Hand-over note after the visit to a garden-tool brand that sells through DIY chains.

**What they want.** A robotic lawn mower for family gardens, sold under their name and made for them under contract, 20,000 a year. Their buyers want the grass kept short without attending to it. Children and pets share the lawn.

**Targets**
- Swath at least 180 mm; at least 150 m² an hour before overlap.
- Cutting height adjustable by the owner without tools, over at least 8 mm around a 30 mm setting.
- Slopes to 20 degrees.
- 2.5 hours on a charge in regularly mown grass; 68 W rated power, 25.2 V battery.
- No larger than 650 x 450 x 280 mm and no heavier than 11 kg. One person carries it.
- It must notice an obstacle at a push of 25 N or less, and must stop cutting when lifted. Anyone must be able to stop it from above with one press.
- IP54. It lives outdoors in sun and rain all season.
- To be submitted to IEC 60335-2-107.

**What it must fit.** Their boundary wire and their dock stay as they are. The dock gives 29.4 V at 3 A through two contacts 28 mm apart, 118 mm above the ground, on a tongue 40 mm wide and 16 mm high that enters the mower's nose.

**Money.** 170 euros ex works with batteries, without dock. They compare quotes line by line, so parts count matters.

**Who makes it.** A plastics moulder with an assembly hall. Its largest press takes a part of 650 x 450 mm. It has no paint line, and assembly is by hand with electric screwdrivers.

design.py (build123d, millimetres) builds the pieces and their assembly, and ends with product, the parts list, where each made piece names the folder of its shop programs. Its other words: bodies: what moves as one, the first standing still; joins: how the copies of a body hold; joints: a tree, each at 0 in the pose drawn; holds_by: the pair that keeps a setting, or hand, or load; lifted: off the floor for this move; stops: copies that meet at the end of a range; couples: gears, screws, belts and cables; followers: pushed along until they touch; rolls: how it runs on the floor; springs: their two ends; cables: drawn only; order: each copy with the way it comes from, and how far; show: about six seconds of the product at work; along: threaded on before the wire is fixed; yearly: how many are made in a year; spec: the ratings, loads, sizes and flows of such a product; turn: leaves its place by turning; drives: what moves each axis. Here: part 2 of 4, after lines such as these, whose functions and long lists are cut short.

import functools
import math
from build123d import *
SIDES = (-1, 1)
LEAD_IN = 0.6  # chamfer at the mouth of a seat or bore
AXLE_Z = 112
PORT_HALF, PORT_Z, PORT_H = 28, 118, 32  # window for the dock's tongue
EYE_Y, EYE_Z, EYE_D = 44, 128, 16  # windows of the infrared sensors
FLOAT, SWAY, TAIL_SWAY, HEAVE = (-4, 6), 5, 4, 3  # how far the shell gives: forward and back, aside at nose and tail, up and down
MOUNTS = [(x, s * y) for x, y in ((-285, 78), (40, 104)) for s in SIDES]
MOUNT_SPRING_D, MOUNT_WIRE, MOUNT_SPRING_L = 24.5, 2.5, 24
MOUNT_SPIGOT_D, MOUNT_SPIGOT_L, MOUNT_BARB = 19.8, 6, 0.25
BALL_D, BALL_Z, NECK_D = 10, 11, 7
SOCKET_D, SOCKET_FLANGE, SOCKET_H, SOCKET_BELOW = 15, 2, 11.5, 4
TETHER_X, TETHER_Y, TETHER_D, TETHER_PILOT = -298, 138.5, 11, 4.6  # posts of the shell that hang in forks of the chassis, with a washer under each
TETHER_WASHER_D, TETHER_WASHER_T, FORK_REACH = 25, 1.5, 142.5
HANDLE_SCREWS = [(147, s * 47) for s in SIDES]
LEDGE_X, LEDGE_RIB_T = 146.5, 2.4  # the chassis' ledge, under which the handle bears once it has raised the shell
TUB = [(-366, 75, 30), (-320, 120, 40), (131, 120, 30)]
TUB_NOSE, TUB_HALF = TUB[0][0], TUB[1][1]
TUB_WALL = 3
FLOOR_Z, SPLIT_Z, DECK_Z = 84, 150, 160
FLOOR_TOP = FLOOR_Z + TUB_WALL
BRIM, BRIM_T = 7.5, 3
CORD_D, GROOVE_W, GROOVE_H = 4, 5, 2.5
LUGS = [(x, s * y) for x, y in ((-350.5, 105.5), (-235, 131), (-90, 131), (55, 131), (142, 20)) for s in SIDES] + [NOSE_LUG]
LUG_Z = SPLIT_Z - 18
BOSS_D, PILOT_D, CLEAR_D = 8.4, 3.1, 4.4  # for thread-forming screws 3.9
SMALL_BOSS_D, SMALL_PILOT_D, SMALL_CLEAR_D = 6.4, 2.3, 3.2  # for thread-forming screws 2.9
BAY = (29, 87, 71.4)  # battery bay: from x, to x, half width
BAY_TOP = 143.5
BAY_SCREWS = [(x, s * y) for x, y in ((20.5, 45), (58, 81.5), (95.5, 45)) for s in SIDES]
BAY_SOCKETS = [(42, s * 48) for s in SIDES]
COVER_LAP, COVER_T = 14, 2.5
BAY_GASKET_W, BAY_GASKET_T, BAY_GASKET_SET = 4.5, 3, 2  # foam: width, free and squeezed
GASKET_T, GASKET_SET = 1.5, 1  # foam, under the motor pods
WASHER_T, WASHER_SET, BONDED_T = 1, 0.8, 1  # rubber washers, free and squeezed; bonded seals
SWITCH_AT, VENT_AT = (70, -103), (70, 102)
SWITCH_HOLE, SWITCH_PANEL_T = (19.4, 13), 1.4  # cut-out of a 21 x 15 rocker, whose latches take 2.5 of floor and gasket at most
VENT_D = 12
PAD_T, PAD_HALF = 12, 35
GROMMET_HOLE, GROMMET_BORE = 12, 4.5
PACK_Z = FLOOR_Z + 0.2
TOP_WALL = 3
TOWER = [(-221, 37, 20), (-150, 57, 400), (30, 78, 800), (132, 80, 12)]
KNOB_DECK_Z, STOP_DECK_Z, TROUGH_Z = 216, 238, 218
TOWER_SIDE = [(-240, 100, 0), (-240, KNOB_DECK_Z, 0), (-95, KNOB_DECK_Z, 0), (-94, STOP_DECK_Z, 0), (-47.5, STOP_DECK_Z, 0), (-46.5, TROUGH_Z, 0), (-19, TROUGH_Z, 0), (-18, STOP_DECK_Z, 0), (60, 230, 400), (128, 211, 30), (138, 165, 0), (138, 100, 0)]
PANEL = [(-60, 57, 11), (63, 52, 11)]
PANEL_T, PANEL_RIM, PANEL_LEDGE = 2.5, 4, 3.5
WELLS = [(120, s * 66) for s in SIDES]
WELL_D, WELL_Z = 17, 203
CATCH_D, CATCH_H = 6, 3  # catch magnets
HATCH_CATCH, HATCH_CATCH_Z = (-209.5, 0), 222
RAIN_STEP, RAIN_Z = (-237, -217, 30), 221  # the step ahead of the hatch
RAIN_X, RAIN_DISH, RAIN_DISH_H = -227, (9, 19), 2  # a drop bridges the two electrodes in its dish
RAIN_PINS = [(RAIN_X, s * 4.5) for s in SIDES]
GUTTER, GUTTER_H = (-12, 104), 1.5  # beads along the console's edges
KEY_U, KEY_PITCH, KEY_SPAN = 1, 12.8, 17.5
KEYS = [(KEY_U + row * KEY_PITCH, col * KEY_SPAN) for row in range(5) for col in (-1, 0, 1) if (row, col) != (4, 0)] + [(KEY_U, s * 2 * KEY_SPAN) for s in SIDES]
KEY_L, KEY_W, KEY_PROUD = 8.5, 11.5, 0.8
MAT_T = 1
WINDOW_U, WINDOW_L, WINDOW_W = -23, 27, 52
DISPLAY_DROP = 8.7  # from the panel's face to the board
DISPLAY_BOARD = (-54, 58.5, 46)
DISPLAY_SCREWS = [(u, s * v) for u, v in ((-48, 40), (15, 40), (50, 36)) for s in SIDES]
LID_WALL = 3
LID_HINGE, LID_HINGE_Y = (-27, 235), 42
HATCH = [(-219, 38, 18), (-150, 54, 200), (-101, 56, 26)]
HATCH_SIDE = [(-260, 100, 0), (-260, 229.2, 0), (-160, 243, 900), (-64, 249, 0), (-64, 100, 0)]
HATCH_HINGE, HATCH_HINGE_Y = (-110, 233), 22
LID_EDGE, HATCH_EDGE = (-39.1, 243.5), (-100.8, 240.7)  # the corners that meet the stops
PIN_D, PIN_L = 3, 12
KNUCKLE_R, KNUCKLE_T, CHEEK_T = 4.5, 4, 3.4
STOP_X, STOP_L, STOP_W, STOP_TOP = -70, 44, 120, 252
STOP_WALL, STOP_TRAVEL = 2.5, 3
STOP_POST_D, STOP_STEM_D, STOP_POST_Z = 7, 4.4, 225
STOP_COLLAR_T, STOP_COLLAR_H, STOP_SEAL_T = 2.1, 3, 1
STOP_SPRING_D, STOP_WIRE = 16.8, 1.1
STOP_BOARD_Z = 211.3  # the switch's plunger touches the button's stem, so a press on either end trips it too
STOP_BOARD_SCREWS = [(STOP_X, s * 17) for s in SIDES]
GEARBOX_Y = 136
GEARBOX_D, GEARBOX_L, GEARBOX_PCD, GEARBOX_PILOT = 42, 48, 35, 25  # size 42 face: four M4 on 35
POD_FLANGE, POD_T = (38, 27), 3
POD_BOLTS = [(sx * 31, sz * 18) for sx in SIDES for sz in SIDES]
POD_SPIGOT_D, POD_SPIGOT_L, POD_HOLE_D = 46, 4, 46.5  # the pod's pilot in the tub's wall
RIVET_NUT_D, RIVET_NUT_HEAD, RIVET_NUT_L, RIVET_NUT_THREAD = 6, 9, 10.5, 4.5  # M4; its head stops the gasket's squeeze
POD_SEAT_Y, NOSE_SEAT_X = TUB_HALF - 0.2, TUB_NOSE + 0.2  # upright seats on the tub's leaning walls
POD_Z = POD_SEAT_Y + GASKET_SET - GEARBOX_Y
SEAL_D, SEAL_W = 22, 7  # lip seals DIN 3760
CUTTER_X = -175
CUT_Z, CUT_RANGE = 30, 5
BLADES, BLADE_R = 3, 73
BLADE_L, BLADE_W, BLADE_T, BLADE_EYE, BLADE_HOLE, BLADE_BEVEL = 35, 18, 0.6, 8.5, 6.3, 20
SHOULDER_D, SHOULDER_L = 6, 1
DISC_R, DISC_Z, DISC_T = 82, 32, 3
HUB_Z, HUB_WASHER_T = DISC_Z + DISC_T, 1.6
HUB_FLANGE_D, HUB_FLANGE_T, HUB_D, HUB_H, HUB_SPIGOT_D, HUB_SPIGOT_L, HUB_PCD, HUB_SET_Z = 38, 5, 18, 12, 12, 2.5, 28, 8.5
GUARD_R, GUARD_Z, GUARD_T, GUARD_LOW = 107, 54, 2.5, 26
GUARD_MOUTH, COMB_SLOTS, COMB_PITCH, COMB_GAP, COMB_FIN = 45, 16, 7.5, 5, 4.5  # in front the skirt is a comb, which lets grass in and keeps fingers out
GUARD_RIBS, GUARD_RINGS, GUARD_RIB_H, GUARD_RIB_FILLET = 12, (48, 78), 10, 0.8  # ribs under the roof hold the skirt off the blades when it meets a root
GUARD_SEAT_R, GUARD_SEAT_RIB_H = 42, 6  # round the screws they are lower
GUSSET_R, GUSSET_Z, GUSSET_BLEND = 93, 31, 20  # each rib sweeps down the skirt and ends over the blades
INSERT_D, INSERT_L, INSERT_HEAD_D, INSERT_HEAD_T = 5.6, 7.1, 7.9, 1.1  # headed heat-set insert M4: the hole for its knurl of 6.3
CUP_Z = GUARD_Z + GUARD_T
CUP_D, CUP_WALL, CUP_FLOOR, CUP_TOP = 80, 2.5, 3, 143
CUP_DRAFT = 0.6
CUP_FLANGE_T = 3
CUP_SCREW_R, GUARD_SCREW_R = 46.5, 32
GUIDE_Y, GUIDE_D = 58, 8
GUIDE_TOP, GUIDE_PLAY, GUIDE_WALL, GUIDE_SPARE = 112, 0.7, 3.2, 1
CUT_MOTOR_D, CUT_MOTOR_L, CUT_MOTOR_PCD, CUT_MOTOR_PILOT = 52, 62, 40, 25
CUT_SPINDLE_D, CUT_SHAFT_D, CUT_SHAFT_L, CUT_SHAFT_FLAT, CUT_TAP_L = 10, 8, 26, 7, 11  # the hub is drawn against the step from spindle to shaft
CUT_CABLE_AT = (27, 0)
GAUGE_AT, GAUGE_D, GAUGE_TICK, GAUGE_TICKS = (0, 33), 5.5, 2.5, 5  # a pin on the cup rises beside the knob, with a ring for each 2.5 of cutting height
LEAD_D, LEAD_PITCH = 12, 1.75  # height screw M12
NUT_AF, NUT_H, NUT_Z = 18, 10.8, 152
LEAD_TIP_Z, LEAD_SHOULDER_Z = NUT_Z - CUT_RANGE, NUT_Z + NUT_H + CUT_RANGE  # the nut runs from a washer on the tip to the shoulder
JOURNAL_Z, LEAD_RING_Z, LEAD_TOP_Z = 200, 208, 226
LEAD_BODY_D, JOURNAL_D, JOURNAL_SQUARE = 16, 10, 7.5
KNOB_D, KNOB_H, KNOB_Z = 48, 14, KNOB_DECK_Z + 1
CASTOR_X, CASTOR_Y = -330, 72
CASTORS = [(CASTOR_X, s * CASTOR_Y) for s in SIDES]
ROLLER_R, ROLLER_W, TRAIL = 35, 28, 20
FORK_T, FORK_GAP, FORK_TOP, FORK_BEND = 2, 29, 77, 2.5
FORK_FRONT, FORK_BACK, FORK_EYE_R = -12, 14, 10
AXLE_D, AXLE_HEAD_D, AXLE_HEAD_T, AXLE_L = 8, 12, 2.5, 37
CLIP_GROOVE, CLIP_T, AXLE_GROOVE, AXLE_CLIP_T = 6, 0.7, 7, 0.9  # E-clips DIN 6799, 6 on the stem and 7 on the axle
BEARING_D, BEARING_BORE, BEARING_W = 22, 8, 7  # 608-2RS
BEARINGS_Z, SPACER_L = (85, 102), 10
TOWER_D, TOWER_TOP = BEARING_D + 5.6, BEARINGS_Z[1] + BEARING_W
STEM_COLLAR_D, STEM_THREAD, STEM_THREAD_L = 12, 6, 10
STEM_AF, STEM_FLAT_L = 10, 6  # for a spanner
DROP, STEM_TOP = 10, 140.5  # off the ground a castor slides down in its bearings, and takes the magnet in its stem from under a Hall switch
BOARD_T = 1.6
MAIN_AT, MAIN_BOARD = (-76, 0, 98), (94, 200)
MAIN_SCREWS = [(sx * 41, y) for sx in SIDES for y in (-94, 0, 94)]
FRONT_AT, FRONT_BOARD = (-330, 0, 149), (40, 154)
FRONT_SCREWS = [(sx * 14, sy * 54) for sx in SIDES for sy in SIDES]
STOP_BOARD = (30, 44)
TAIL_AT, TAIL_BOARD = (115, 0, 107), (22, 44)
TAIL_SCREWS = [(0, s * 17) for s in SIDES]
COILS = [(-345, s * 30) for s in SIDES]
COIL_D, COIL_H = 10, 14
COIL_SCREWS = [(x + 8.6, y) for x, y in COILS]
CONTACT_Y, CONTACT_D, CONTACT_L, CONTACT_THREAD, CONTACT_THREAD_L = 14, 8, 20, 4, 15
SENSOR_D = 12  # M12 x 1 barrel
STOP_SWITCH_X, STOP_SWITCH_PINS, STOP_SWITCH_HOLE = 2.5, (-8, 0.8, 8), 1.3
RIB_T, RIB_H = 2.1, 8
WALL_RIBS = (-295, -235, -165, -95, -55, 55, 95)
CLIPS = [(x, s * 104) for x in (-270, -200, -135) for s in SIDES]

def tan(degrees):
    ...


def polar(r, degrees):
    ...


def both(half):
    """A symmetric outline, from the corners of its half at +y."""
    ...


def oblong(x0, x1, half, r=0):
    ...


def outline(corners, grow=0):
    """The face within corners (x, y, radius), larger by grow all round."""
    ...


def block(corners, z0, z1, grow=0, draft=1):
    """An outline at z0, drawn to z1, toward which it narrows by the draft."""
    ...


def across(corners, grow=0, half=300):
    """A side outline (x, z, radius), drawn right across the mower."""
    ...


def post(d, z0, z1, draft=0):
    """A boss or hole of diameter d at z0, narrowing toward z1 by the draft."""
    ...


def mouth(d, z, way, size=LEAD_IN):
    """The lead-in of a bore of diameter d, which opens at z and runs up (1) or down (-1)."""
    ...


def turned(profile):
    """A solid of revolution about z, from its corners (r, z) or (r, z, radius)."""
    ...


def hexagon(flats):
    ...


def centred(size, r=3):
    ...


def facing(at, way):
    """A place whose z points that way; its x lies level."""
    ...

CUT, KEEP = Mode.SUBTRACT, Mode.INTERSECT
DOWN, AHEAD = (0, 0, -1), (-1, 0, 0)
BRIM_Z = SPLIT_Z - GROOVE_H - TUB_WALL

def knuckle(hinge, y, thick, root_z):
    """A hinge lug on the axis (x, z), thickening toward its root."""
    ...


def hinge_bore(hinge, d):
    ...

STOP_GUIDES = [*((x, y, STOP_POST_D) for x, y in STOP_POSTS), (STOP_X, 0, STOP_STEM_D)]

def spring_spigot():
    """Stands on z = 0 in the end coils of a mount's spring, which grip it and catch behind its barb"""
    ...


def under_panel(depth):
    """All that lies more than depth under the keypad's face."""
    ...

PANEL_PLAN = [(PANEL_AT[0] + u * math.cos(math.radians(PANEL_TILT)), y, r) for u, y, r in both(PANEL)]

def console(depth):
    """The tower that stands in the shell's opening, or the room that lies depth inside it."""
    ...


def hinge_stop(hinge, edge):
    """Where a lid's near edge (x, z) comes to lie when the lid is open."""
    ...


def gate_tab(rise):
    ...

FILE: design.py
def make_upper_chassis():
    tub, ceiling = both(TUB), DECK_Z - TOP_WALL
    with BuildPart() as top:
        add(block(tub, SPLIT_Z, SPLIT_Z + BRIM_T, BRIM))
        with Locations(*LUGS):
            add(post(BOSS_D + 1, SPLIT_Z, SPLIT_Z + BRIM_T, 1))
            add(post(CLEAR_D, SPLIT_Z, SPLIT_Z + BRIM_T), mode=CUT)
        add(gate_tab(BRIM_T))
        add(block(tub, SPLIT_Z + BRIM_T, DECK_Z, -2.4, 3))
        add(block(tub, SPLIT_Z, SPLIT_Z - 4, -TUB_WALL - 0.3, 3))  # lip that locates it in the tub
        add(console(0))
        add(block(tub, SPLIT_Z - 4, ceiling, -5, 2), mode=CUT)
        add(console(TOP_WALL), mode=CUT)
        beads = block(both(TOWER), 205, 245, -3, 0.6) - block(both(TOWER), 205, 245, -5.4, -0.6)
        add(beads & (across(TOWER_SIDE, GUTTER_H) - across(TOWER_SIDE, -1)) & block(oblong(*GUTTER, 90), 205, 245))
        # seat of the keypad
        add(block(PANEL_PLAN, 220, 250, 0.5, -1) - under_panel(PANEL_T + 0.1), mode=CUT)
        add(block(PANEL_PLAN, 215, 250, -PANEL_LEDGE, -0.6), mode=CUT)
        # hinges, their stops and the catch magnets
        for hinge, y, floor, edge in ((LID_HINGE, LID_HINGE_Y, TROUGH_Z, LID_EDGE), (HATCH_HINGE, HATCH_HINGE_Y, KNOB_DECK_Z, HATCH_EDGE)):
            x, z = hinge_stop(hinge, edge)
            for s in SIDES:
                for t in SIDES:
                    add(knuckle(hinge, s * y + t * (PIN_L - CHEEK_T) / 2, CHEEK_T, floor) - hinge_bore(hinge, PIN_D - 0.08))
                for length, half in ((2.2, 5), (8, 1.1)):
                    reach = math.copysign(length, hinge[0] - edge[0])
                    add(block(oblong(min(x, x + reach), max(x, x + reach), half), z + 1.5, floor, draft=-0.6).moved(Pos(0, s * (y - 12))))
        with Locations(*WELLS):
            add(post(CATCH_D + 4, WELL_Z, WELL_Z - CATCH_H - 2, 1))
            add(post(CATCH_D + 0.2, WELL_Z, WELL_Z - CATCH_H), mode=CUT)
        with Locations(HATCH_CATCH):
            add(post(CATCH_D + 4, HATCH_CATCH_Z, KNOB_DECK_Z, -1))
            add(post(CATCH_D + 0.2, HATCH_CATCH_Z, HATCH_CATCH_Z - CATCH_H), mode=CUT)
            add(post(CATCH_D - 1.5, HATCH_CATCH_Z - CATCH_H, KNOB_DECK_Z, 1), mode=CUT)
        # coaming under the hatch, and the height screw's bearing
        coaming = block(both(HATCH), KNOB_DECK_Z, 245, -3.2, 0.6) - block(both(HATCH), KNOB_DECK_Z, 245, -5.6, -0.6)
        add(coaming & across(HATCH_SIDE, -LID_WALL - 1.5) & block(oblong(-240, HATCH_HINGE[0] - 16, 80), KNOB_DECK_Z, 250))
        with Locations((CUTTER_X, 0)):
            add(post(JOURNAL_D + 5.4, JOURNAL_Z + 0.3, KNOB_Z, -0.6))
            add(post(JOURNAL_D + 0.25, JOURNAL_Z, KNOB_Z), mode=CUT)
            add(post(JOURNAL_D + 2.4, JOURNAL_Z + 0.3, JOURNAL_Z + 3.6, 20), mode=CUT)  # leads the O-ring in
            with Locations(GAUGE_AT):
                add(post(GROMMET_HOLE, KNOB_DECK_Z, KNOB_DECK_Z - TOP_WALL), mode=CUT)
        # guides of the stop button and bosses of its board
        for x, y, d in STOP_GUIDES:
            with Locations((x, y)):
                add(post(d + 4, STOP_POST_Z, STOP_DECK_Z, -0.6))
                add(post(d + 2 * STOP_COLLAR_T, STOP_DECK_Z, STOP_DECK_Z + STOP_COLLAR_H, 1))
                add(post(d + 0.25, STOP_POST_Z, STOP_DECK_Z + STOP_COLLAR_H, -0.6), mode=CUT)
        front = [(FRONT_AT[0] + x, y) for x, y in FRONT_SCREWS]
        for spots, z, root in ((STOP_BOARD_SCREWS, STOP_BOARD_Z, STOP_DECK_Z - 1), (front, FRONT_AT[2], DECK_Z - 1)):
            with Locations(*spots):
                add(post(SMALL_BOSS_D, z, root, -0.6))
                add(post(SMALL_PILOT_D + 0.05, z, z + 9.2, 0.5), mode=CUT)
        with Locations(*STOP_BOARD_SCREWS):
            add(post(SMALL_BOSS_D - 2.6, STOP_DECK_Z, STOP_BOARD_Z + 11.5, 0.6), mode=CUT)
        with Locations(*MOUNTS):  # spigots of the shell's springs, each with a drain
            add(spring_spigot().moved(Pos(0, 0, DECK_Z)))
            add(post(MOUNT_SPIGOT_D - 4.4, DECK_Z, DECK_Z + MOUNT_SPIGOT_L, -1), mode=CUT)
            add(block(oblong(0, MOUNT_SPRING_D / 2, 1), DECK_Z, DECK_Z + MOUNT_SPIGOT_L, draft=-1), mode=CUT)
        with Locations((RAIN_X, 0)):  # the rain sensor's dish, with a notch to drain it
            dish, rim = centred(RAIN_DISH, 4), RAIN_Z + RAIN_DISH_H
            add(block(dish, RAIN_Z, rim, 1.6, 3) - block(dish, RAIN_Z, rim, 0, -3) - block(oblong(-10, 0, 0.8), RAIN_Z, rim, draft=-3))
        with Locations(*RAIN_PINS):
            add(post(3.2, RAIN_Z - TOP_WALL, RAIN_Z), mode=CUT)
    return top.part


def cup_r(z):
    """The motor cup's outer radius at that height."""
    return CUP_D / 2 + (z - CUP_Z) * tan(CUP_DRAFT)


def tub_inside(z):
    """How far the tub's inner wall lies within its outline at that height."""
    return TUB_WALL + (SPLIT_Z - z) * tan(1)


GUIDE_FOOT = CUP_Z + CUT_RANGE + GUIDE_SPARE
GUIDE_R = cup_r(FLOOR_Z) + GUIDE_PLAY / 2 + GUIDE_WALL
GUIDE_SHOULDER = CUP_TOP - CUP_FLANGE_T - CUT_RANGE - GUIDE_SPARE
POD_PLACES = [facing((0, s * GEARBOX_Y, AXLE_Z), (0, s, 0)) for s in SIDES]
NOSE_HOLES = [(s * y, z, d) for y, z, d in ((CONTACT_Y, PORT_Z, CONTACT_THREAD + 0.3), (EYE_Y, EYE_Z, SENSOR_D + 0.3)) for s in SIDES]
TAG_SEAT_X = TUB_NOSE + tub_inside(PORT_Z - 6)
BAY_PLAN = oblong(*BAY, 4)
LEDGE_HALF = HANDLE_SCREWS[1][1] - BOSS_D / 2 - TAIL_SWAY


def guide_bore():
    return post(2 * cup_r(GUIDE_FOOT) + GUIDE_PLAY, GUIDE_FOOT, GUIDE_TOP, -CUP_DRAFT)


def pod_hole():
    return post(POD_HOLE_D, POD_Z, POD_Z - 6) + mouth(POD_HOLE_D, POD_Z - GASKET_SET, -1)


def tether_fork():
    """A ribbed fork on the brim at +y, which leaves a post of the shell its play."""
    r, root = TETHER_D / 2 + 0.1, TUB_HALF + BRIM - 2
    x0, x1 = TETHER_X + FLOAT[0] - r, TETHER_X + FLOAT[1] + r
    notch = [(x0, TETHER_Y - SWAY - r, r - 1), (x1, TETHER_Y - SWAY - r, r - 1), (x1, FORK_REACH + 9, 0), (x0, FORK_REACH + 9, 0)]
    plate = [(x0 - 12, root - 1, 0), (x1 + 12, root, 0), (x1 + 4, FORK_REACH, 2), (x0 - 4, FORK_REACH, 2)]
    web = block(plate, SPLIT_Z, SPLIT_Z - BRIM_T)
    rib = block(plate, SPLIT_Z, BRIM_Z) & block(notch, SPLIT_Z, BRIM_Z, 3)
    return web + rib - block(notch, SPLIT_Z, BRIM_Z, draft=-1)


def make_lower_chassis():
    """The sealed tub"""
    tub = both(TUB)
    with BuildPart() as low:
        add(block(tub, SPLIT_Z, FLOOR_Z))
        fillet(low.edges().group_by(Axis.Z)[0], 4)
        add(block(oblong(-POD_FLANGE[0] - 2, POD_FLANGE[0] + 2, POD_SEAT_Y), FLOOR_Z, SPLIT_Z - 5, draft=0))
        add(block(oblong(NOSE_SEAT_X, NOSE_SEAT_X + 3, EYE_Y + 11), PORT_Z - 10, SPLIT_Z - 5, draft=0))
        add(block(tub, SPLIT_Z, BRIM_Z, BRIM))
        add([tether_fork(), tether_fork().mirror(Plane.XZ)])
        add(block(oblong(TUB[-1][0] + BRIM - 1, LEDGE_X, LEDGE_HALF), SPLIT_Z, SPLIT_Z - BRIM_T, draft=0.6))
        with Locations(*[(0, s * y) for y in (6, LEDGE_HALF - LEDGE_RIB_T / 2) for s in SIDES]):
            add(block(oblong(TUB[-1][0] - 2, LEDGE_X, LEDGE_RIB_T / 2), SPLIT_Z, LUG_Z, draft=0.6))
        add(gate_tab(-BRIM_T))
        with Locations(*LUGS):
            add(post(BOSS_D + 0.4, SPLIT_Z, LUG_Z, 1))
            add(post(PILOT_D + 0.1, SPLIT_Z, SPLIT_Z - 15.5, 0.5), mode=CUT)
        room = block(tub, SPLIT_Z, FLOOR_TOP, -TUB_WALL)
        add(room.fillet(1.5, room.edges().group_by(Axis.Z)[0]), mode=CUT)
        add(block(tub, SPLIT_Z, SPLIT_Z - GROOVE_H, GROOVE_W + 0.05) - block(tub, SPLIT_Z, SPLIT_Z - GROOVE_H, -0.05, -1), mode=CUT)  # groove for the sealing cord
        # guide tube of the cutter, with its ribs and two posts that keep the cup from turning
        with Locations((CUTTER_X, 0)):
            add(post(2 * GUIDE_R, FLOOR_Z, GUIDE_FOOT, CUP_DRAFT))
            add(post(2 * GUIDE_R, FLOOR_Z, GUIDE_TOP, CUP_DRAFT))
            for angle, reach in ((90, 95), (270, 95), (135, 125), (225, 125), (180, 170), (55, 85), (305, 85)):
                add(block(oblong(GUIDE_R - 1, reach, RIB_T / 2), FLOOR_TOP, FLOOR_TOP + RIB_H).moved(Rot(0, 0, angle)))
            add(guide_bore(), mode=CUT)
            add(mouth(2 * cup_r(GUIDE_TOP) + GUIDE_PLAY, GUIDE_TOP, -1), mode=CUT)
            with Locations(*[(0, s * GUIDE_Y) for s in SIDES]):
                add(post(GUIDE_D + 5.5, FLOOR_TOP, GUIDE_SHOULDER, 0.6))
                tip = CUP_TOP + CUT_RANGE + 3
                add(post(GUIDE_D, GUIDE_SHOULDER, tip, 0.5) & post(GUIDE_D - 2, tip, GUIDE_SHOULDER, -30))
                add(post(GUIDE_D, FLOOR_Z, GUIDE_SHOULDER - 3, 0.6), mode=CUT)
                add(post(GUIDE_D - 4, GUIDE_SHOULDER - 3, CUP_TOP + CUT_RANGE, 0.6), mode=CUT)
        # ribs across the floor, and the towers of the castors, with a bearing seat at each end
        for x, half, high in ((CASTOR_X, CASTOR_Y, 2 * RIB_H), (MAIN_AT[0], TUB_HALF - TUB_WALL, RIB_H)):
            add(block(oblong(x - RIB_T / 2, x + RIB_T / 2, half), FLOOR_TOP - 1, FLOOR_TOP + high, draft=0.6))
        with Locations(*CASTORS):
            low_seat, high_seat = BEARINGS_Z[0] + BEARING_W, BEARINGS_Z[1]
            add(block(oblong(TUB_NOSE + TUB_WALL - CASTOR_X, 50, RIB_T / 2), FLOOR_TOP - 1, FLOOR_TOP + RIB_H))
            add(post(TOWER_D, FLOOR_TOP, TOWER_TOP, 0.6))
            add(post(BEARING_D - 0.08, FLOOR_Z, low_seat), mode=CUT)
            add(post(BEARING_D - 0.08, high_seat, TOWER_TOP), mode=CUT)
            add(post(BEARING_D - 2.6, high_seat, low_seat, 0.6), mode=CUT)
            add([mouth(BEARING_D - 0.08, FLOOR_Z, 1), mouth(BEARING_D - 0.08, TOWER_TOP, -1)], mode=CUT)
        # battery bay, open below
        add(block(BAY_PLAN, FLOOR_Z + 1, BAY_TOP + TUB_WALL, TUB_WALL))
        add(block(BAY_PLAN, FLOOR_Z, BAY_TOP), mode=CUT)
        with Locations(*[(0, s * (PAD_HALF + 1.2)) for s in SIDES]):  # the foam pad lies between these
            add(block(oblong(*BAY[:2], RIB_T / 2), BAY_TOP, BAY_TOP - 6))
        with Locations(*BAY_SCREWS):
            add(post(BOSS_D, FLOOR_TOP, FLOOR_Z + 14, 1))
            add(post(PILOT_D + 0.1, FLOOR_Z, FLOOR_Z + 11.5, 0.5), mode=CUT)
        with Locations(*BAY_SOCKETS):
            add(post(GROMMET_HOLE, BAY_TOP, BAY_TOP + TUB_WALL), mode=CUT)
        # bosses of the main and tail boards, bosses and cups of the boundary coils, fingers that hold the looms
        for at, screws in ((MAIN_AT, MAIN_SCREWS), (TAIL_AT, TAIL_SCREWS)):
            with Locations(*[(at[0] + x, y) for x, y in screws]):
                add(post(SMALL_BOSS_D, at[2], FLOOR_TOP, -1))
                add(post(SMALL_PILOT_D + 0.05, at[2], FLOOR_TOP, 0.5), mode=CUT)
        with Locations(*COIL_SCREWS):
            add(post(SMALL_BOSS_D, FLOOR_TOP + COIL_H, FLOOR_TOP, -1))
            add(post(SMALL_PILOT_D + 0.05, FLOOR_TOP + COIL_H, FLOOR_TOP + 2, 0.5), mode=CUT)
        with Locations(*COILS):
            add(post(COIL_D + 4.4, FLOOR_TOP, FLOOR_TOP + 7, 1))
            add(post(COIL_D - 0.08, FLOOR_TOP, FLOOR_TOP + 7) + mouth(COIL_D - 0.08, FLOOR_TOP + 7, -1), mode=CUT)
        with Locations(*[(x, y + s * 4.5) for x, y in CLIPS for s in SIDES]):
            add(block(oblong(-4, 4, 1.1), FLOOR_TOP, FLOOR_TOP + 12))
        with Locations(*[(0, s * CONTACT_Y) for s in SIDES]):  # upright seats of the contacts' terminals
            add(block(oblong(NOSE_SEAT_X + 1, TAG_SEAT_X, 5), PORT_Z - 6.5, PORT_Z + 8, draft=0))
        with Locations(*[Location((x, s * (TUB_HALF - TUB_WALL)), (0, 0, s * 90)) for x in WALL_RIBS for s in SIDES]):
            add(block(oblong(-8, 1, 1.3), FLOOR_Z + 2, SPLIT_Z - 8, draft=0.6))
        # holes for the main switch, the vent, the wheel drives, the contacts and the sensors
        with Locations((*SWITCH_AT, FLOOR_Z)):
            Box(*SWITCH_HOLE, 2 * TUB_WALL, mode=CUT)
            add(block(centred(SWITCH_HOLE, 0.5), SWITCH_PANEL_T, TUB_WALL, 2.5, -30), mode=CUT)
        with Locations((*VENT_AT, FLOOR_Z)):
            Cylinder(VENT_D / 2 + 0.15, 2 * TUB_WALL, mode=CUT)
        with Locations(*POD_PLACES):
            add(pod_hole(), mode=CUT)
            with Locations(*POD_BOLTS):
                add(post(RIVET_NUT_D, POD_Z, POD_Z - 6), mode=CUT)
        for y, z, d in NOSE_HOLES:
            add(post(d, 0, -5).moved(facing((NOSE_SEAT_X, y, z), AHEAD)), mode=CUT)
    return low.part


def make_battery_cover():
    """Its sealing face lies on z = 0"""
    with BuildPart() as cover:
        add(block(BAY_PLAN, 0, -COVER_T, COVER_LAP, 2))
        add(block(BAY_PLAN, 0, 5, -0.4, 2) - block(BAY_PLAN, 0, 5, -2.3, -2))  # lip that enters the bay
        with Locations(*[(0, s * y) for y in (15, 55) for s in SIDES]):  # ribs under the packs
            add(block(oblong(BAY[0] + 2, BAY[1] - 2, 1), 0, PACK_Z - FLOOR_Z + BAY_GASKET_SET))
        with Locations(*BAY_SCREWS):  # collars that the screws draw against the floor
            add(post(7.6, 0, BAY_GASKET_SET, 1))
            add(post(CLEAR_D, BAY_GASKET_SET, -COVER_T), mode=CUT)
    return cover.part


def make_battery_gasket():
    with BuildPart() as gasket:
        with BuildSketch():
            add(outline(BAY_PLAN, BAY_GASKET_W))
            add(outline(BAY_PLAN), mode=CUT)
        extrude(amount=BAY_GASKET_T, dir=(0, 0, 1))
    return gasket.part


PAD_PLAN = oblong(BAY[0] + 1.2, BAY[1] - 1.2, PAD_HALF, 3)


def make_battery_pad():
    with BuildPart() as pad:
        add(block(PAD_PLAN, 0, PAD_T, draft=0))
    return pad.part


POD_PLAN = oblong(-POD_FLANGE[0], *POD_FLANGE, 7)
PILOT_DEPTH, GASKET_HOLE_D = 2, RIVET_NUT_HEAD + 0.4


def make_motor_pod():
    """Carries a gearbox, whose face lies on z = 0, and shuts its shaft seal in behind a lip"""
    with BuildPart() as pod:
        add(block(POD_PLAN, POD_Z, POD_Z + POD_T))
        add(post(GEARBOX_D + 6.8, POD_Z + POD_T, POD_T, 1))
        add(post(SEAL_D + 4.8, POD_T, POD_T + SEAL_W + 0.8, 1))
        for x, y in POD_BOLTS[::2]:  # webs between the bolts
            add(block(oblong(GEARBOX_D / 2 + 1, POD_FLANGE[0] - 2, 1.1), POD_Z + POD_T, POD_Z + 10).moved(Rot(0, 0, 90 - math.copysign(90, x))))
        foot = POD_Z - POD_SPIGOT_L
        add(post(POD_SPIGOT_D, POD_Z, foot + 0.5) + post(POD_SPIGOT_D, foot + 0.5, foot, 30))
        add(post(GEARBOX_D + 1, foot, 0, 1) + mouth(GEARBOX_D + 1, foot, 1, 0.3), mode=CUT)
        add(post(GEARBOX_PILOT + 0.1, PILOT_DEPTH, 0, -3), mode=CUT)
        add(post(SEAL_D - 0.1, PILOT_DEPTH + SEAL_W, 0, -0.55), mode=CUT)
        add([mouth(GEARBOX_PILOT + 0.3, 0, 1, 0.4), mouth(SEAL_D, PILOT_DEPTH, 1)], mode=CUT)
        add(post(SEAL_D - 6, 0, POD_T + SEAL_W + 1), mode=CUT)
        with PolarLocations(GEARBOX_PCD / 2, 4, 45):
            add(post(CLEAR_D, 0, POD_T), mode=CUT)
        with Locations(*POD_BOLTS):
            add(post(CLEAR_D, POD_Z, POD_Z + POD_T), mode=CUT)
    return pod.part


def make_pod_gasket():
    with BuildPart() as gasket:
        with BuildSketch():
            add(outline(POD_PLAN))
            Circle(POD_HOLE_D / 2, mode=CUT)
            with Locations(*POD_BOLTS):
                Circle(GASKET_HOLE_D / 2, mode=CUT)
        extrude(amount=GASKET_T, dir=(0, 0, 1))
    return gasket.part


MOTOR_Z = CUP_Z + CUP_FLOOR
CUT_SEAL_Z = MOTOR_Z - PILOT_DEPTH - SEAL_W
CUP_RIM_R = CUP_SCREW_R + 3.5
CUP_SCREWS = [polar(CUP_SCREW_R, 45 + 90 * k) for k in range(4)]
GUARD_SCREWS = [polar(GUARD_SCREW_R, 60 + 120 * k) for k in range(3)]
MOTOR_SCREWS = [polar(CUT_MOTOR_PCD / 2, 120 * k) for k in range(3)]
HUB_SCREWS = [polar(HUB_PCD / 2, 60 + 120 * k) for k in range(3)]
BLADE_TURNS = [360 / BLADES * k for k in range(BLADES)]
PAD_Z = CUT_Z + SHOULDER_L


def make_motor_cup():
    """Holds the cutter's motor and slides in the guide tube"""
    flange = CUP_TOP - CUP_FLANGE_T
    with BuildPart() as cup:
        add(post(CUP_D, CUP_Z, CUP_TOP, -CUP_DRAFT))
        chamfer(cup.edges().group_by(Axis.Z)[0], 1)
        add(post(2 * CUP_RIM_R, CUP_TOP, flange, 1))
        add(block(oblong(-9, 9, GUIDE_Y + 9, 8.5), CUP_TOP, flange))
        with Locations(*CUP_SCREWS):
            add(post(SMALL_BOSS_D, flange, CUP_TOP - 11, 1))
            add(post(SMALL_PILOT_D + 0.05, CUP_TOP, CUP_TOP - 9, 0.5), mode=CUT)
        with Locations(*[(0, s * GUIDE_Y) for s in SIDES]):
            add(post(GUIDE_D + 0.35, flange, CUP_TOP) + mouth(GUIDE_D + 0.35, flange, 1), mode=CUT)
        add(post(CUP_D - 2 * CUP_WALL, MOTOR_Z, CUP_TOP, -CUP_DRAFT), mode=CUT)
        with Locations(*GUARD_SCREWS):
            add(post(BOSS_D - 0.4, MOTOR_Z, CUP_Z + 14.5, 1))
            add(post(PILOT_D + 0.1, CUP_Z, CUP_Z + 12, 0.5), mode=CUT)
        add(post(SEAL_D + 7, CUP_Z, CUT_SEAL_Z - 1.5, 4))
        add(post(CUT_MOTOR_PILOT + 0.15, MOTOR_Z, MOTOR_Z - PILOT_DEPTH), mode=CUT)
        add(post(SEAL_D, MOTOR_Z, CUT_SEAL_Z), mode=CUT)
        add([mouth(CUT_MOTOR_PILOT + 0.15, MOTOR_Z, -1, 0.4), mouth(SEAL_D, MOTOR_Z - PILOT_DEPTH, -1)], mode=CUT)
        add(post(SEAL_D - 8, CUT_SEAL_Z, CUT_SEAL_Z - 2), mode=CUT)
        with Locations(*MOTOR_SCREWS):
            add(post(CLEAR_D, CUP_Z, MOTOR_Z), mode=CUT)
    return cup.part


GAUGE_SEAT_Z, GAUGE_BOSS_Z, GAUGE_TIP_Z = CUP_TOP + 9, CUP_TOP + 13, CUP_TOP - 3
GAUGE_HOLE, GAUGE_BARB, GAUGE_SLIT = 4.6, 0.4, 1.4  # its split foot snaps under the cup's lid
GAUGE_READ_Z = KNOB_DECK_Z + 2  # the top of its grommet
GAUGE_TOP = GAUGE_READ_Z + CUT_RANGE + 2


def make_height_gauge():
    """At the lowest cut one ring shows, at the highest all five"""
    with BuildPart() as gauge:
        add(post(GAUGE_D, GAUGE_SEAT_Z, GAUGE_TOP))
        chamfer(gauge.edges().group_by(Axis.Z)[-1], LEAD_IN)
        r, ledge = GAUGE_HOLE / 2, CUP_TOP - 0.1
        foot = turned([(0, GAUGE_TIP_Z), (r - 0.6, GAUGE_TIP_Z), (r + GAUGE_BARB, ledge - 0.5), (r + GAUGE_BARB, ledge), (r - 0.1, ledge), (r - 0.1, GAUGE_SEAT_Z), (0, GAUGE_SEAT_Z)])
        add(foot & block(oblong(-GAUGE_D, GAUGE_D, 1.6), GAUGE_TIP_Z, GAUGE_SEAT_Z, draft=0))
        add(block(oblong(-GAUGE_SLIT / 2, GAUGE_SLIT / 2, GAUGE_D), GAUGE_TIP_Z, GAUGE_SEAT_Z - 1, draft=0), mode=CUT)
        for k in range(GAUGE_TICKS):
            z = GAUGE_READ_Z + CUT_RANGE - k * GAUGE_TICK
            add(groove(z, z + 0.8, GAUGE_D - 0.6), mode=CUT)
    return gauge.part


def make_cup_lid():
    """Hangs the cup on the height screw's nut, round which it is moulded; its windows let the motor's heat into the housing"""
    top, roof = CUP_TOP + CUP_FLANGE_T, NUT_Z + NUT_H
    with BuildPart() as lid:
        add(post(2 * CUP_RIM_R, CUP_TOP, top, 1))
        spigot = 2 * (cup_r(CUP_TOP) - CUP_WALL) - 1
        add(post(spigot, CUP_TOP, CUP_TOP - 3, 3) - post(spigot - 4, CUP_TOP, CUP_TOP - 3, -3))
        add(block(hexagon(NUT_AF + 6.2), top, roof + 3))
        with PolarLocations(0, 4, 45):
            add(block(oblong(NUT_AF / 2 + 1.8, CUP_SCREW_R - 7, 1), top, top + 5))
        add(block(hexagon(NUT_AF + 0.9), CUP_TOP, NUT_Z - 2.5, draft=2), mode=CUT)
        add(nut(LEAD_D, NUT_AF, NUT_H).moved(Pos(0, 0, NUT_Z)), mode=CUT)
        add(post(LEAD_BODY_D + 0.8, CUP_TOP, roof + 3), mode=CUT)
        with Locations(*CUP_SCREWS):
            add(post(SMALL_CLEAR_D, CUP_TOP, top), mode=CUT)
        with Locations(CUT_CABLE_AT):
            add(post(GROMMET_HOLE, CUP_TOP, top), mode=CUT)
        with Locations(GAUGE_AT):
            add(post(GAUGE_D + 4.4, top, GAUGE_BOSS_Z, 1))
            add(post(GAUGE_HOLE, CUP_TOP, GAUGE_SEAT_Z, -0.5), mode=CUT)
            add(post(GAUGE_D + 0.3, GAUGE_SEAT_Z, GAUGE_BOSS_Z, -1) + mouth(GAUGE_D + 0.4, GAUGE_BOSS_Z, -1, 1), mode=CUT)
        with PolarLocations(0, 2, 180, 180):
            add(block(both([(16.5, 10, 2), (29, 18.5, 3), (36.5, 4, 6)]), CUP_TOP, top, draft=-2), mode=CUT)
    return lid.part


def make_cup_seal():
    """A wiper that is stretched over the guide tube's top, z = 0"""
    grip_r, lip_r = GUIDE_R - (GUIDE_TOP - FLOOR_Z) * tan(CUP_DRAFT) - 0.4, cup_r(GUIDE_TOP + 5) - 0.6
    with BuildPart() as seal:
        add(turned([(grip_r, -5), (grip_r + 2.2, -5), (grip_r + 2.2, 2, 1), (lip_r + 2.7, 2.4), (lip_r + 1, 5.4), (lip_r, 5.2), (lip_r + 1.6, 1.2), (lip_r + 1.6, 0), (grip_r, 0)]))
    return seal.part


GUARD_HOLE_R = CUT_MOTOR_PCD / 2 + 5.5
COMB_SPAN = COMB_SLOTS * COMB_PITCH
GUARD_RIB_Z, GUARD_RIB_TOP = GUARD_Z - GUARD_RIB_H, GUARD_Z + 1


def guard_dish(depth):
    return turned([(0, GUARD_LOW), (GUARD_R + 0.1 - depth, GUARD_LOW), (GUARD_R - 2 - depth, CUP_Z - depth, 10 - depth), (0, CUP_Z - depth)])


def comb_slots():
    with BuildPart() as slots:
        with PolarLocations(0, COMB_SLOTS, 180 - (COMB_SPAN - COMB_PITCH) / 2, COMB_SPAN):
            add(block(oblong(GUARD_R - 8, GUARD_R + 8, COMB_GAP / 2), GUARD_LOW, GUARD_MOUTH))
    return slots.part


def comb_teeth():
    return PolarLocations(0, COMB_SLOTS - 1, 180 - COMB_SPAN / 2 + COMB_PITCH, COMB_SPAN - COMB_PITCH)


def guard_rib(start):
    """Runs out along x from a radius, under the roof and down the skirt"""
    seat, skirt = GUARD_Z - GUARD_SEAT_RIB_H, GUARD_R - GUARD_T / 2
    with BuildPart() as rib:
        with BuildSketch(Plane.YZ.offset(start)), Locations((0, GUARD_RIB_TOP)):
            Trapezoid(RIB_T, GUARD_RIB_TOP - GUSSET_Z, 90 - 0.6, rotation=180, align=(Align.CENTER, Align.MIN))
        extrude(amount=GUARD_R - start)
        add(guard_dish(GUARD_T / 2), mode=KEEP)
        edge = [(GUARD_HOLE_R + 1.5, CUP_Z, 0), (GUARD_HOLE_R + 2, seat, 0), (GUARD_SEAT_R, seat, 0), (GUARD_RINGS[0] - 2, GUARD_RIB_Z, 0), (GUSSET_R, GUARD_RIB_Z, GUSSET_BLEND), (skirt, GUSSET_Z, 0)]
        add(across([*edge, (skirt, CUP_Z, 0)]), mode=KEEP)
    return rib.part


def guard_ribs():
    """Spokes from the middle hole to the skirt, two rings, and a gusset behind each tooth"""
    spokes = PolarLocations(0, GUARD_RIBS) * guard_rib(GUARD_HOLE_R)
    rings = [post(2 * r + RIB_T, GUARD_RIB_TOP, GUARD_RIB_Z, 1) - post(2 * r - RIB_T, GUARD_RIB_TOP, GUARD_RIB_Z, -1) for r in GUARD_RINGS]
    between_screws = Rot(0, 0, 180 / GUARD_RIBS)
    return [between_screws * rib for rib in spokes + rings] + comb_teeth() * guard_rib(GUARD_RINGS[1])


def make_guard():
    """Its skirt reaches 4 under the blades all round"""
    ribs = guard_ribs()
    with BuildPart() as guard:
        add(guard_dish(0))
        with comb_teeth():  # a fin stiffens each tooth
            add(block(oblong(GUARD_R - 8, GUARD_R + COMB_FIN, 1.2), GUARD_LOW, GUARD_Z - 2, draft=0.6))
        add(guard_dish(GUARD_T), mode=CUT)
        add(comb_slots(), mode=CUT)
        add(post(2 * GUARD_HOLE_R, GUARD_Z, CUP_Z), mode=CUT)
        with Locations(*GUARD_SCREWS):
            add(post(CLEAR_D, GUARD_Z, CUP_Z), mode=CUT)
        add(ribs)
        fillet(guard.edges(Select.NEW), GUARD_RIB_FILLET)
    return guard.part


HUB_MOUTH = 0.3

def make_cutter_hub():
    """The face that carries the disc lies on z = 0"""
    with BuildPart() as hub:
        add(turned([(0, -HUB_SPIGOT_L), (HUB_SPIGOT_D / 2 - 0.4, -HUB_SPIGOT_L), (HUB_SPIGOT_D / 2, 0.4 - HUB_SPIGOT_L), (HUB_SPIGOT_D / 2, 0), (HUB_FLANGE_D / 2, 0), (HUB_FLANGE_D / 2, HUB_FLANGE_T), (HUB_D / 2, HUB_FLANGE_T), (HUB_D / 2, HUB_H - 0.5), (HUB_D / 2 - 0.5, HUB_H), (0, HUB_H)]))
        add(post(CUT_SHAFT_D, -HUB_SPIGOT_L, HUB_H) + mouth(CUT_SHAFT_D, HUB_H, -1, HUB_MOUTH), mode=CUT)
        with Locations(*HUB_SCREWS):
            add(post(4, 0, HUB_FLANGE_T), mode=CUT)
        add(post(4, 0, HUB_D / 2).moved(facing((0, 0, HUB_SET_Z), (1, 0, 0))), mode=CUT)
    return hub.part


def make_blade_disc():
    with BuildPart() as disc:
        add(turned([(0, DISC_Z), (DISC_R, DISC_Z), (DISC_R - 0.2, HUB_Z + 4), (DISC_R - 2.4, HUB_Z + 4), (DISC_R - 2.6, HUB_Z, 1), (0, HUB_Z)]))
        with PolarLocations(0, 2 * BLADES):
            add(block(oblong(HUB_FLANGE_D / 2 + 2, DISC_R - 1.5, 1), HUB_Z, PAD_Z + INSERT_L))
        with PolarLocations(BLADE_R, BLADES):
            add(post(11, DISC_Z, PAD_Z, 3))
            add(post(11.5, HUB_Z, PAD_Z + INSERT_L, 1))
            add(post(INSERT_D, PAD_Z, PAD_Z + INSERT_L), mode=CUT)  # the insert goes in from above, so the blade hangs on its head
        add(post(HUB_SPIGOT_D + 0.1, DISC_Z, HUB_Z), mode=CUT)
        with Locations(*HUB_SCREWS):
            add(post(CLEAR_D, DISC_Z, HUB_Z), mode=CUT)
    return disc.part


BLADE_PLAN = oblong(-BLADE_EYE, BLADE_L - BLADE_EYE, BLADE_W / 2, 1)


def make_blade():
    """Ground to an edge along both long sides"""
    with BuildPart() as blade:
        add(block(BLADE_PLAN, 0, BLADE_T, draft=0))
        add(post(BLADE_HOLE, 0, BLADE_T), mode=CUT)
        with BuildSketch(Plane.YZ):
            Polygon((-BLADE_W / 2, 0), (BLADE_W / 2, 0), (0, BLADE_W / 2 * tan(BLADE_BEVEL)), align=None)
        extrude(amount=BLADE_L, both=True, mode=KEEP)
    return blade.part


LEAD_RELIEF = (LEAD_SHOULDER_Z - 3.5, LEAD_SHOULDER_Z, 9.4)  # from z, to z, diameter
RING_GROOVE = (LEAD_RING_Z - 1, LEAD_RING_Z + 1, 7.7)
KNOB_TAP_L, TIP_TAP_L = 8, 10


def groove(z0, z1, d):
    return post(d + 6, z0, z1) - post(d, z0, z1)


def flat(across_flats, z0, z1):
    return block(oblong(across_flats / 2, across_flats, across_flats), z0, z1, draft=0)


def make_height_screw():
    with BuildPart() as screw:
        add(turned([(0, LEAD_TIP_Z), (LEAD_D / 2 - 1.2, LEAD_TIP_Z), (LEAD_D / 2, LEAD_TIP_Z + 1.2), (LEAD_D / 2, LEAD_SHOULDER_Z), (LEAD_BODY_D / 2, LEAD_SHOULDER_Z), (LEAD_BODY_D / 2, JOURNAL_Z), (JOURNAL_D / 2, JOURNAL_Z), (JOURNAL_D / 2, LEAD_TOP_Z - 0.5), (JOURNAL_D / 2 - 0.5, LEAD_TOP_Z), (0, LEAD_TOP_Z)]))
        add(groove(*LEAD_RELIEF), mode=CUT)
        add(groove(*RING_GROOVE), mode=CUT)
        with PolarLocations(0, 4):
            add(flat(JOURNAL_SQUARE, KNOB_Z - 0.5, LEAD_TOP_Z), mode=CUT)
        add(post(5, LEAD_TIP_Z, LEAD_TIP_Z + TIP_TAP_L), mode=CUT)
        add(post(4.2, LEAD_TIP_Z, LEAD_TIP_Z + TIP_TAP_L + 3), mode=CUT)
        add(post(4, LEAD_TOP_Z, LEAD_TOP_Z - KNOB_TAP_L), mode=CUT)
        add(post(3.3, LEAD_TOP_Z, LEAD_TOP_Z - KNOB_TAP_L - 3), mode=CUT)
    return screw.part


KNOB_SEAT = LEAD_TOP_Z - KNOB_Z


def make_height_knob():
    with BuildPart() as knob:
        add(post(KNOB_D, 0, KNOB_H, 2))
        fillet(knob.edges().group_by(Axis.Z)[-1], 2)
        with PolarLocations(KNOB_D / 2 + 4.5, 12, 15):
            add(post(11.5, 0, KNOB_H, -2), mode=CUT)
        add(post(KNOB_D - 6.4, 0, KNOB_H - 2.5, 2) - post(JOURNAL_D + 5.4, 0, KNOB_H, -1), mode=CUT)
        add(block(centred((JOURNAL_SQUARE, JOURNAL_SQUARE), 0.5), 0, KNOB_SEAT, 0.15, 0.6), mode=CUT)
        add(post(9, KNOB_H, KNOB_SEAT + 2.5, 2), mode=CUT)
        add(post(CLEAR_D, 0, KNOB_H), mode=CUT)
    return knob.part


FORK_KNEE = FORK_TOP - FORK_T - FORK_BEND
FORK_LEG = [(FORK_FRONT, 64, 6), (TRAIL - 8, ROLLER_R - FORK_EYE_R, 9), (TRAIL + 15, ROLLER_R - FORK_EYE_R, 9), (FORK_BACK, 64, 6)]
AXLE_HOLE, STEM_HOLE = AXLE_D + 0.15, STEM_THREAD + 0.2


def make_castor_fork():
    with BuildPart() as fork:
        with BuildSketch(Plane.YZ):
            add(outline([(-FORK_GAP / 2, 0, 0), (-FORK_GAP / 2, FORK_TOP - FORK_T, FORK_BEND), (FORK_GAP / 2, FORK_TOP - FORK_T, FORK_BEND), (FORK_GAP / 2, 0, 0)], FORK_T))
            add(outline([(-FORK_GAP / 2, -5, 0), (-FORK_GAP / 2, FORK_TOP - FORK_T, FORK_BEND), (FORK_GAP / 2, FORK_TOP - FORK_T, FORK_BEND), (FORK_GAP / 2, -5, 0)]), mode=CUT)
        extrude(amount=50, both=True)
        add(across([(FORK_FRONT, FORK_TOP + 1, 0), *FORK_LEG, (FORK_BACK, FORK_TOP + 1, 0)]), mode=KEEP)
        add(post(STEM_HOLE, FORK_KNEE, FORK_TOP), mode=CUT)
        add(hinge_bore((TRAIL, ROLLER_R), AXLE_HOLE), mode=CUT)
    return fork.part


STEM_CLIP_Z, STEM_TIP = TOWER_TOP + DROP, FORK_TOP - STEM_THREAD_L
STEM_D, STEM_RELIEF = BEARING_BORE - 0.05, (FORK_TOP - 3, FORK_TOP - 1.4, 4.6)  # slides in the bearings; from z, to z, diameter
STEM_POCKET_D = CATCH_D + 0.1
STEM_POCKET_L = CATCH_H + STEM_POCKET_D / 2 / tan(59)  # to the drill's point


def make_castor_stem():
    with BuildPart() as stem:
        r = STEM_D / 2
        add(turned([(0, STEM_TIP), (STEM_THREAD / 2 - 0.7, STEM_TIP), (STEM_THREAD / 2, STEM_TIP + 0.7), (STEM_THREAD / 2, FORK_TOP), (STEM_COLLAR_D / 2, FORK_TOP), (STEM_COLLAR_D / 2, BEARINGS_Z[0]), (r, BEARINGS_Z[0]), (r, STEM_TOP - 0.5), (r - 0.5, STEM_TOP), (0, STEM_TOP)]))
        add(turned([(0, STEM_TOP - STEM_POCKET_L), (STEM_POCKET_D / 2, STEM_TOP - CATCH_H), (STEM_POCKET_D / 2, STEM_TOP), (0, STEM_TOP)]), mode=CUT)  # for the lift magnet
        add(groove(*STEM_RELIEF), mode=CUT)
        with PolarLocations(0, 2):
            add(flat(STEM_AF, FORK_TOP, FORK_TOP + STEM_FLAT_L), mode=CUT)
        add(groove(STEM_CLIP_Z, STEM_CLIP_Z + CLIP_T + 0.05, CLIP_GROOVE), mode=CUT)
    return stem.part


AXLE_CLIP_Z = -(FORK_GAP + 2 * FORK_T + 0.5)
AXLE_PROFILE = [(0, -AXLE_L), (AXLE_D / 2 - 0.6, -AXLE_L), (AXLE_D / 2, 0.6 - AXLE_L), (AXLE_D / 2, 0), (AXLE_HEAD_D / 2, 0), (AXLE_HEAD_D / 2, AXLE_HEAD_T - 0.6), (AXLE_HEAD_D / 2 - 0.6, AXLE_HEAD_T), (0, AXLE_HEAD_T)]


def make_castor_axle():
    with BuildPart() as axle:
        add(turned(AXLE_PROFILE))
        add(groove(AXLE_CLIP_Z - AXLE_CLIP_T - 0.05, AXLE_CLIP_Z, AXLE_GROOVE), mode=CUT)
    return axle.part


def make_castor_roller():
    with BuildPart() as roller:
        bore, side, web = AXLE_D / 2 + 0.12, ROLLER_W / 2, 1.5
        add(turned([(bore, 0), (ROLLER_R, 0), (ROLLER_R - 0.9, side - 1, 2), (ROLLER_R - 3.4, side - 1), (ROLLER_R - 3.6, web, 1), (bore + 3.2, web, 1), (bore + 2.9, side), (bore + 0.13, side)]))
        with PolarLocations(0, 6):
            add(block(oblong(bore + 1.5, ROLLER_R - 2, 0.9), web, side - 4))
        mirror(about=Plane.XY)
    return roller.part


def make_ball_stud():
    """Pressed into the end coils of a mount's spring, which ends at z = 0"""
    with BuildPart() as stud:
        add(spring_spigot().mirror(Plane.XY))
        add(turned([(0, 0), (MOUNT_SPRING_D / 2, 0), (MOUNT_SPRING_D / 2 - 0.1, 2), (NECK_D / 2 + 0.8, 3), (NECK_D / 2, 4.5), (NECK_D / 2, BALL_Z), (0, BALL_Z)]))
        with Locations((0, 0, BALL_Z)):
            Sphere(BALL_D / 2)
        add(turned([(0, -MOUNT_SPIGOT_L), (MOUNT_SPIGOT_D / 2 - 2.1, -MOUNT_SPIGOT_L), (MOUNT_SPIGOT_D / 2 - 2.3, 0), (2.8, 0.5), (1.8, 2), (1.6, BALL_Z + 2), (0, BALL_Z + 2)]), mode=CUT)
    return stud.part


def make_ball_socket():
    """Rubber: glued into a tube of the shell, and snapped over the ball"""
    with BuildPart() as socket:
        r = SOCKET_D / 2 - 0.05
        add(turned([(BALL_D / 2 + 0.8, 0), (r + 2, 0), (r + 2, SOCKET_FLANGE), (r, SOCKET_FLANGE), (r - 0.1, SOCKET_H, 1.5), (0, SOCKET_H), (0, SOCKET_BELOW), (BALL_D / 2 - 0.7, SOCKET_BELOW), (BALL_D / 2 - 0.7, 1.2)]))
        with Locations((0, 0, SOCKET_BELOW)):
            Sphere(BALL_D / 2, mode=CUT)
    return socket.part


def coil(d, wire, length):
    with BuildPart() as spring:
        add(post(d, 0, length) - post(d - 2 * wire, 0, length))
    return spring.part


def make_mount_spring():
    return coil(MOUNT_SPRING_D, MOUNT_WIRE, MOUNT_SPRING_L)


STOP_SPRING_Z = STOP_DECK_Z + STOP_SEAL_T
STOP_SPRING_L = STOP_TOP - STOP_WALL - STOP_SPRING_Z


def make_stop_spring():
    return coil(STOP_SPRING_D, STOP_WIRE, STOP_SPRING_L)


CONTACT_RELIEF, CONTACT_NOSE_R = (-1.5, 0, 3), 2.5


def make_charging_contact():
    with BuildPart() as contact:
        r = CONTACT_THREAD / 2
        add(turned([(0, -CONTACT_THREAD_L), (r - 0.5, -CONTACT_THREAD_L), (r, 0.5 - CONTACT_THREAD_L), (r, 0), (CONTACT_D / 2, 0), (CONTACT_D / 2, CONTACT_L, CONTACT_NOSE_R), (0, CONTACT_L)]))
        add(groove(*CONTACT_RELIEF), mode=CUT)
    return contact.part


PANE = oblong(WINDOW_U - WINDOW_L / 2, WINDOW_U + WINDOW_L / 2, WINDOW_W / 2, 2)
PANE_LAP, PANE_T = 2, 1
KEY = oblong(-KEY_L / 2, KEY_L / 2, KEY_W / 2, 1.5)


def make_keypad_panel():
    with BuildPart() as panel:
        add(block(both(PANEL), -PANEL_T, 0, draft=2))
        add(block(PANE, -PANEL_T, 0, draft=-1), mode=CUT)
        add(block(PANE, -PANE_T - 0.1, 0, PANE_LAP + 0.15, -1), mode=CUT)
        with Locations(*KEYS):
            add(block(KEY, -PANEL_T, 0, 0.3), mode=CUT)
        with Locations(*DISPLAY_SCREWS):  # bosses of the display board
            add(post(SMALL_BOSS_D - 0.4, -DISPLAY_DROP, -PANEL_T, -1))
            add(post(SMALL_PILOT_D + 0.05, -DISPLAY_DROP, -1.8, 0.6), mode=CUT)
    return panel.part


def make_display_window():
    with BuildPart() as window:
        add(block(PANE, 0, PANE_T, PANE_LAP, 0))
    return window.part


def make_key_mat():
    """Silicone keys on one web, whose top lies on z = 0."""
    with BuildPart() as mat:
        first, last = KEY_U - KEY_L / 2 - 2, KEY_U + 4 * KEY_PITCH + KEY_L / 2 + 1.5
        narrow, wide = KEY_SPAN + KEY_W / 2 + 2.5, 2 * KEY_SPAN + KEY_W / 2 + 2.5
        web = both([(first, wide, 2), (KEY_U + KEY_L / 2 + 2.5, wide, 2), (KEY_U + KEY_L / 2 + 2.5, narrow, 2), (last, narrow, 2)])
        foot = PANEL_T - DISPLAY_DROP - 0.7  # the board squeezes its rim against the panel
        add(block(web, 0, foot, draft=0))
        add(block(web, -MAT_T, foot, -1.5, 0), mode=CUT)
        with Locations(*KEYS):
            add(block(KEY, 0, PANEL_T + KEY_PROUD, draft=2))
        fillet(mat.edges().group_by(Axis.Z)[-1], 0.5)
    return mat.part


def bare_board(plan, screws, pins=()):
    """A circuit board without its parts"""
    with BuildPart() as board:
        add(block(plan, 0, BOARD_T, draft=0))
        with Locations(*screws):
            add(post(SMALL_CLEAR_D, 0, BOARD_T), mode=CUT)
        for x, y, d in pins:
            add(post(d, 0, BOARD_T).moved(Pos(x, y)), mode=CUT)
    return board.part


MAIN_PLAN, FRONT_PLAN, TAIL_PLAN, STOP_BOARD_PLAN, DISPLAY_PLAN = centred(MAIN_BOARD), centred(FRONT_BOARD), centred(TAIL_BOARD), centred(STOP_BOARD), oblong(*DISPLAY_BOARD, 7.5)
STOP_BOARD_HOLES = [(0, y) for _, y in STOP_BOARD_SCREWS]


def make_main_board():
    return bare_board(MAIN_PLAN, MAIN_SCREWS)


def make_front_board():
    return bare_board(FRONT_PLAN, FRONT_SCREWS)


def make_tail_board():
    return bare_board(TAIL_PLAN, TAIL_SCREWS)


def make_display_board():
    return bare_board(DISPLAY_PLAN, DISPLAY_SCREWS)


def make_stop_board():
    return bare_board(STOP_BOARD_PLAN, STOP_BOARD_HOLES, [(STOP_SWITCH_X + x, 0, STOP_SWITCH_HOLE) for x in STOP_SWITCH_PINS])


# Bought parts, to their catalogue sizes


def screw(d, length, head_d, head_h, crown=0.3, key=0, point=0.12):
    """A screw whose head stands on z = 0, with a hexagon socket of that key, or else a cross recess."""
    with BuildPart() as part:
        add(turned([(0, -length), (d / 2 - min(point, 0.4) * d, -length), (d / 2, point * d - length), (d / 2, 0), (head_d / 2, 0), (head_d / 2, head_h, crown), (0, head_h)]))
        if key:
            add(block(hexagon(key), head_h, head_h * 0.45, draft=0), mode=CUT)
        else:
            with Locations((0, 0, head_h)), PolarLocations(0, 2, 0, 180):
                Box(d, d / 5, head_h, mode=CUT)
    return part.part


def tapping_screw(d, length):
    return screw(d, length, 1.9 * d, 0.83 * d, 0.4 * d, point=0.8)


def cap_screw(length):
    return screw(4, length, 7, 4, key=3)


def button_screw(d, length):
    return screw(d, length, 1.9 * d, 0.55 * d, 0.46 * d, key=0.6 * d)


def nut(d, flats, height):
    with BuildPart() as part:
        add(block(hexagon(flats), 0, height, draft=0))
        add(turned([(d / 2, 0), (flats / 2, 0), (flats * 0.6, flats * 0.07), (flats * 0.6, height - flats * 0.07), (flats / 2, height), (d / 2, height)]), mode=KEEP)
    return part.part


def lock_nut(d, flats, height, overall):
    with BuildPart() as part:
        add(nut(d, flats, height))
        add(turned([(d / 2, height), (flats * 0.47, height), (flats * 0.47, overall, flats * 0.07), (d / 2, overall)]))
    return part.part


def make_rivet_nut():
    """Its head lies on z = 0; the collar that folds out behind the wall is left off"""
    with BuildPart() as part:
        neck = RIVET_NUT_THREAD - RIVET_NUT_L
        add(turned([(2, -RIVET_NUT_L), (RIVET_NUT_D / 2, -RIVET_NUT_L), (RIVET_NUT_D / 2, 0), (RIVET_NUT_HEAD / 2, 0), (RIVET_NUT_HEAD / 2, GASKET_SET), (2.35, GASKET_SET), (2.35, neck), (2, neck)]))
    return part.part


def ring(d, bore, height):
    with BuildPart() as part:
        Cylinder(d / 2, height, align=(Align.CENTER, Align.CENTER, Align.MIN))
        if bore:
            Hole(bore / 2)
    return part.part


def sealing_washer(d, bore):
    """Lies on z = 0, drawn free."""
    with BuildPart() as part:
        add(turned([(r / 2, (WASHER_SET + s * WASHER_T) / 2) for r, s in ((bore, -1), (d, -1), (d, 1), (bore, 1))]))
    return part.part


def make_tower_cap():
    """The tower's top lies on z = 0."""
    with BuildPart() as part:
        r, roof = TOWER_D / 2 - 0.6, STEM_TOP + 1 - TOWER_TOP
        add(turned([(r, -6), (r + 1.5, -6), (r + 1.5, roof + 1.5, 1.5), (0, roof + 1.5), (0, roof), (r - 1, roof), (r - 1, 0), (r, 0)]))
    return part.part


def make_set_screw():
    with BuildPart() as part:
        add(turned([(0, -6), (1.55, -6), (2, -5.5), (2, 0), (0, 0)]))
        add(block(hexagon(2), 0, -2.3, draft=0), mode=CUT)
    return part.part


def e_clip(groove_d, thick):
    with BuildPart() as part:
        add(ring(2 * groove_d, groove_d, thick))
        with Locations((groove_d, 0)):
            Box(2 * groove_d, 0.87 * groove_d, 2 * thick, mode=CUT)
    return part.part


def make_o_ring():
    with BuildPart() as part:
        Torus(4.5, 0.75)
    return part.part


def make_insert():
    """Its head lies on z = 0; the knurl, which melts 0.35 deep into the hole's wall, is left off"""
    with BuildPart() as part:
        add(turned([(2, -INSERT_L), (INSERT_D / 2, -INSERT_L), (INSERT_D / 2, 0), (INSERT_HEAD_D / 2, 0), (INSERT_HEAD_D / 2, INSERT_HEAD_T), (2, INSERT_HEAD_T)]))
    return part.part


def make_blade_screw():
    with BuildPart() as part:
        add(screw(4, SHOULDER_L + 6, 11, 2, 1.2))
        add(post(SHOULDER_D, 0, -SHOULDER_L))
    return part.part


def lip_seal(shaft):
    with BuildPart() as part:
        r = SEAL_D / 2
        add(turned([(shaft / 2, 1.5), (shaft / 2 + 2, 0.8), (shaft / 2 + 2.2, SEAL_W - 1.5), (r - 1.4, SEAL_W - 1.5), (r - 1.4, 0), (r, 0), (r, SEAL_W), (shaft / 2 + 0.6, SEAL_W), (shaft / 2 + 0.6, 3)]))
    return part.part


def make_grommet():
    with BuildPart() as part:
        r = GROMMET_HOLE / 2
        add(turned([(GROMMET_BORE / 2, -6), (r - 1.2, -6), (r + 0.7, -3.4), (r + 0.7, -3), (r, -3), (r, 0), (r + 2, 0), (r + 2, 2, 0.8), (GROMMET_BORE / 2, 2)]))
    return part.part
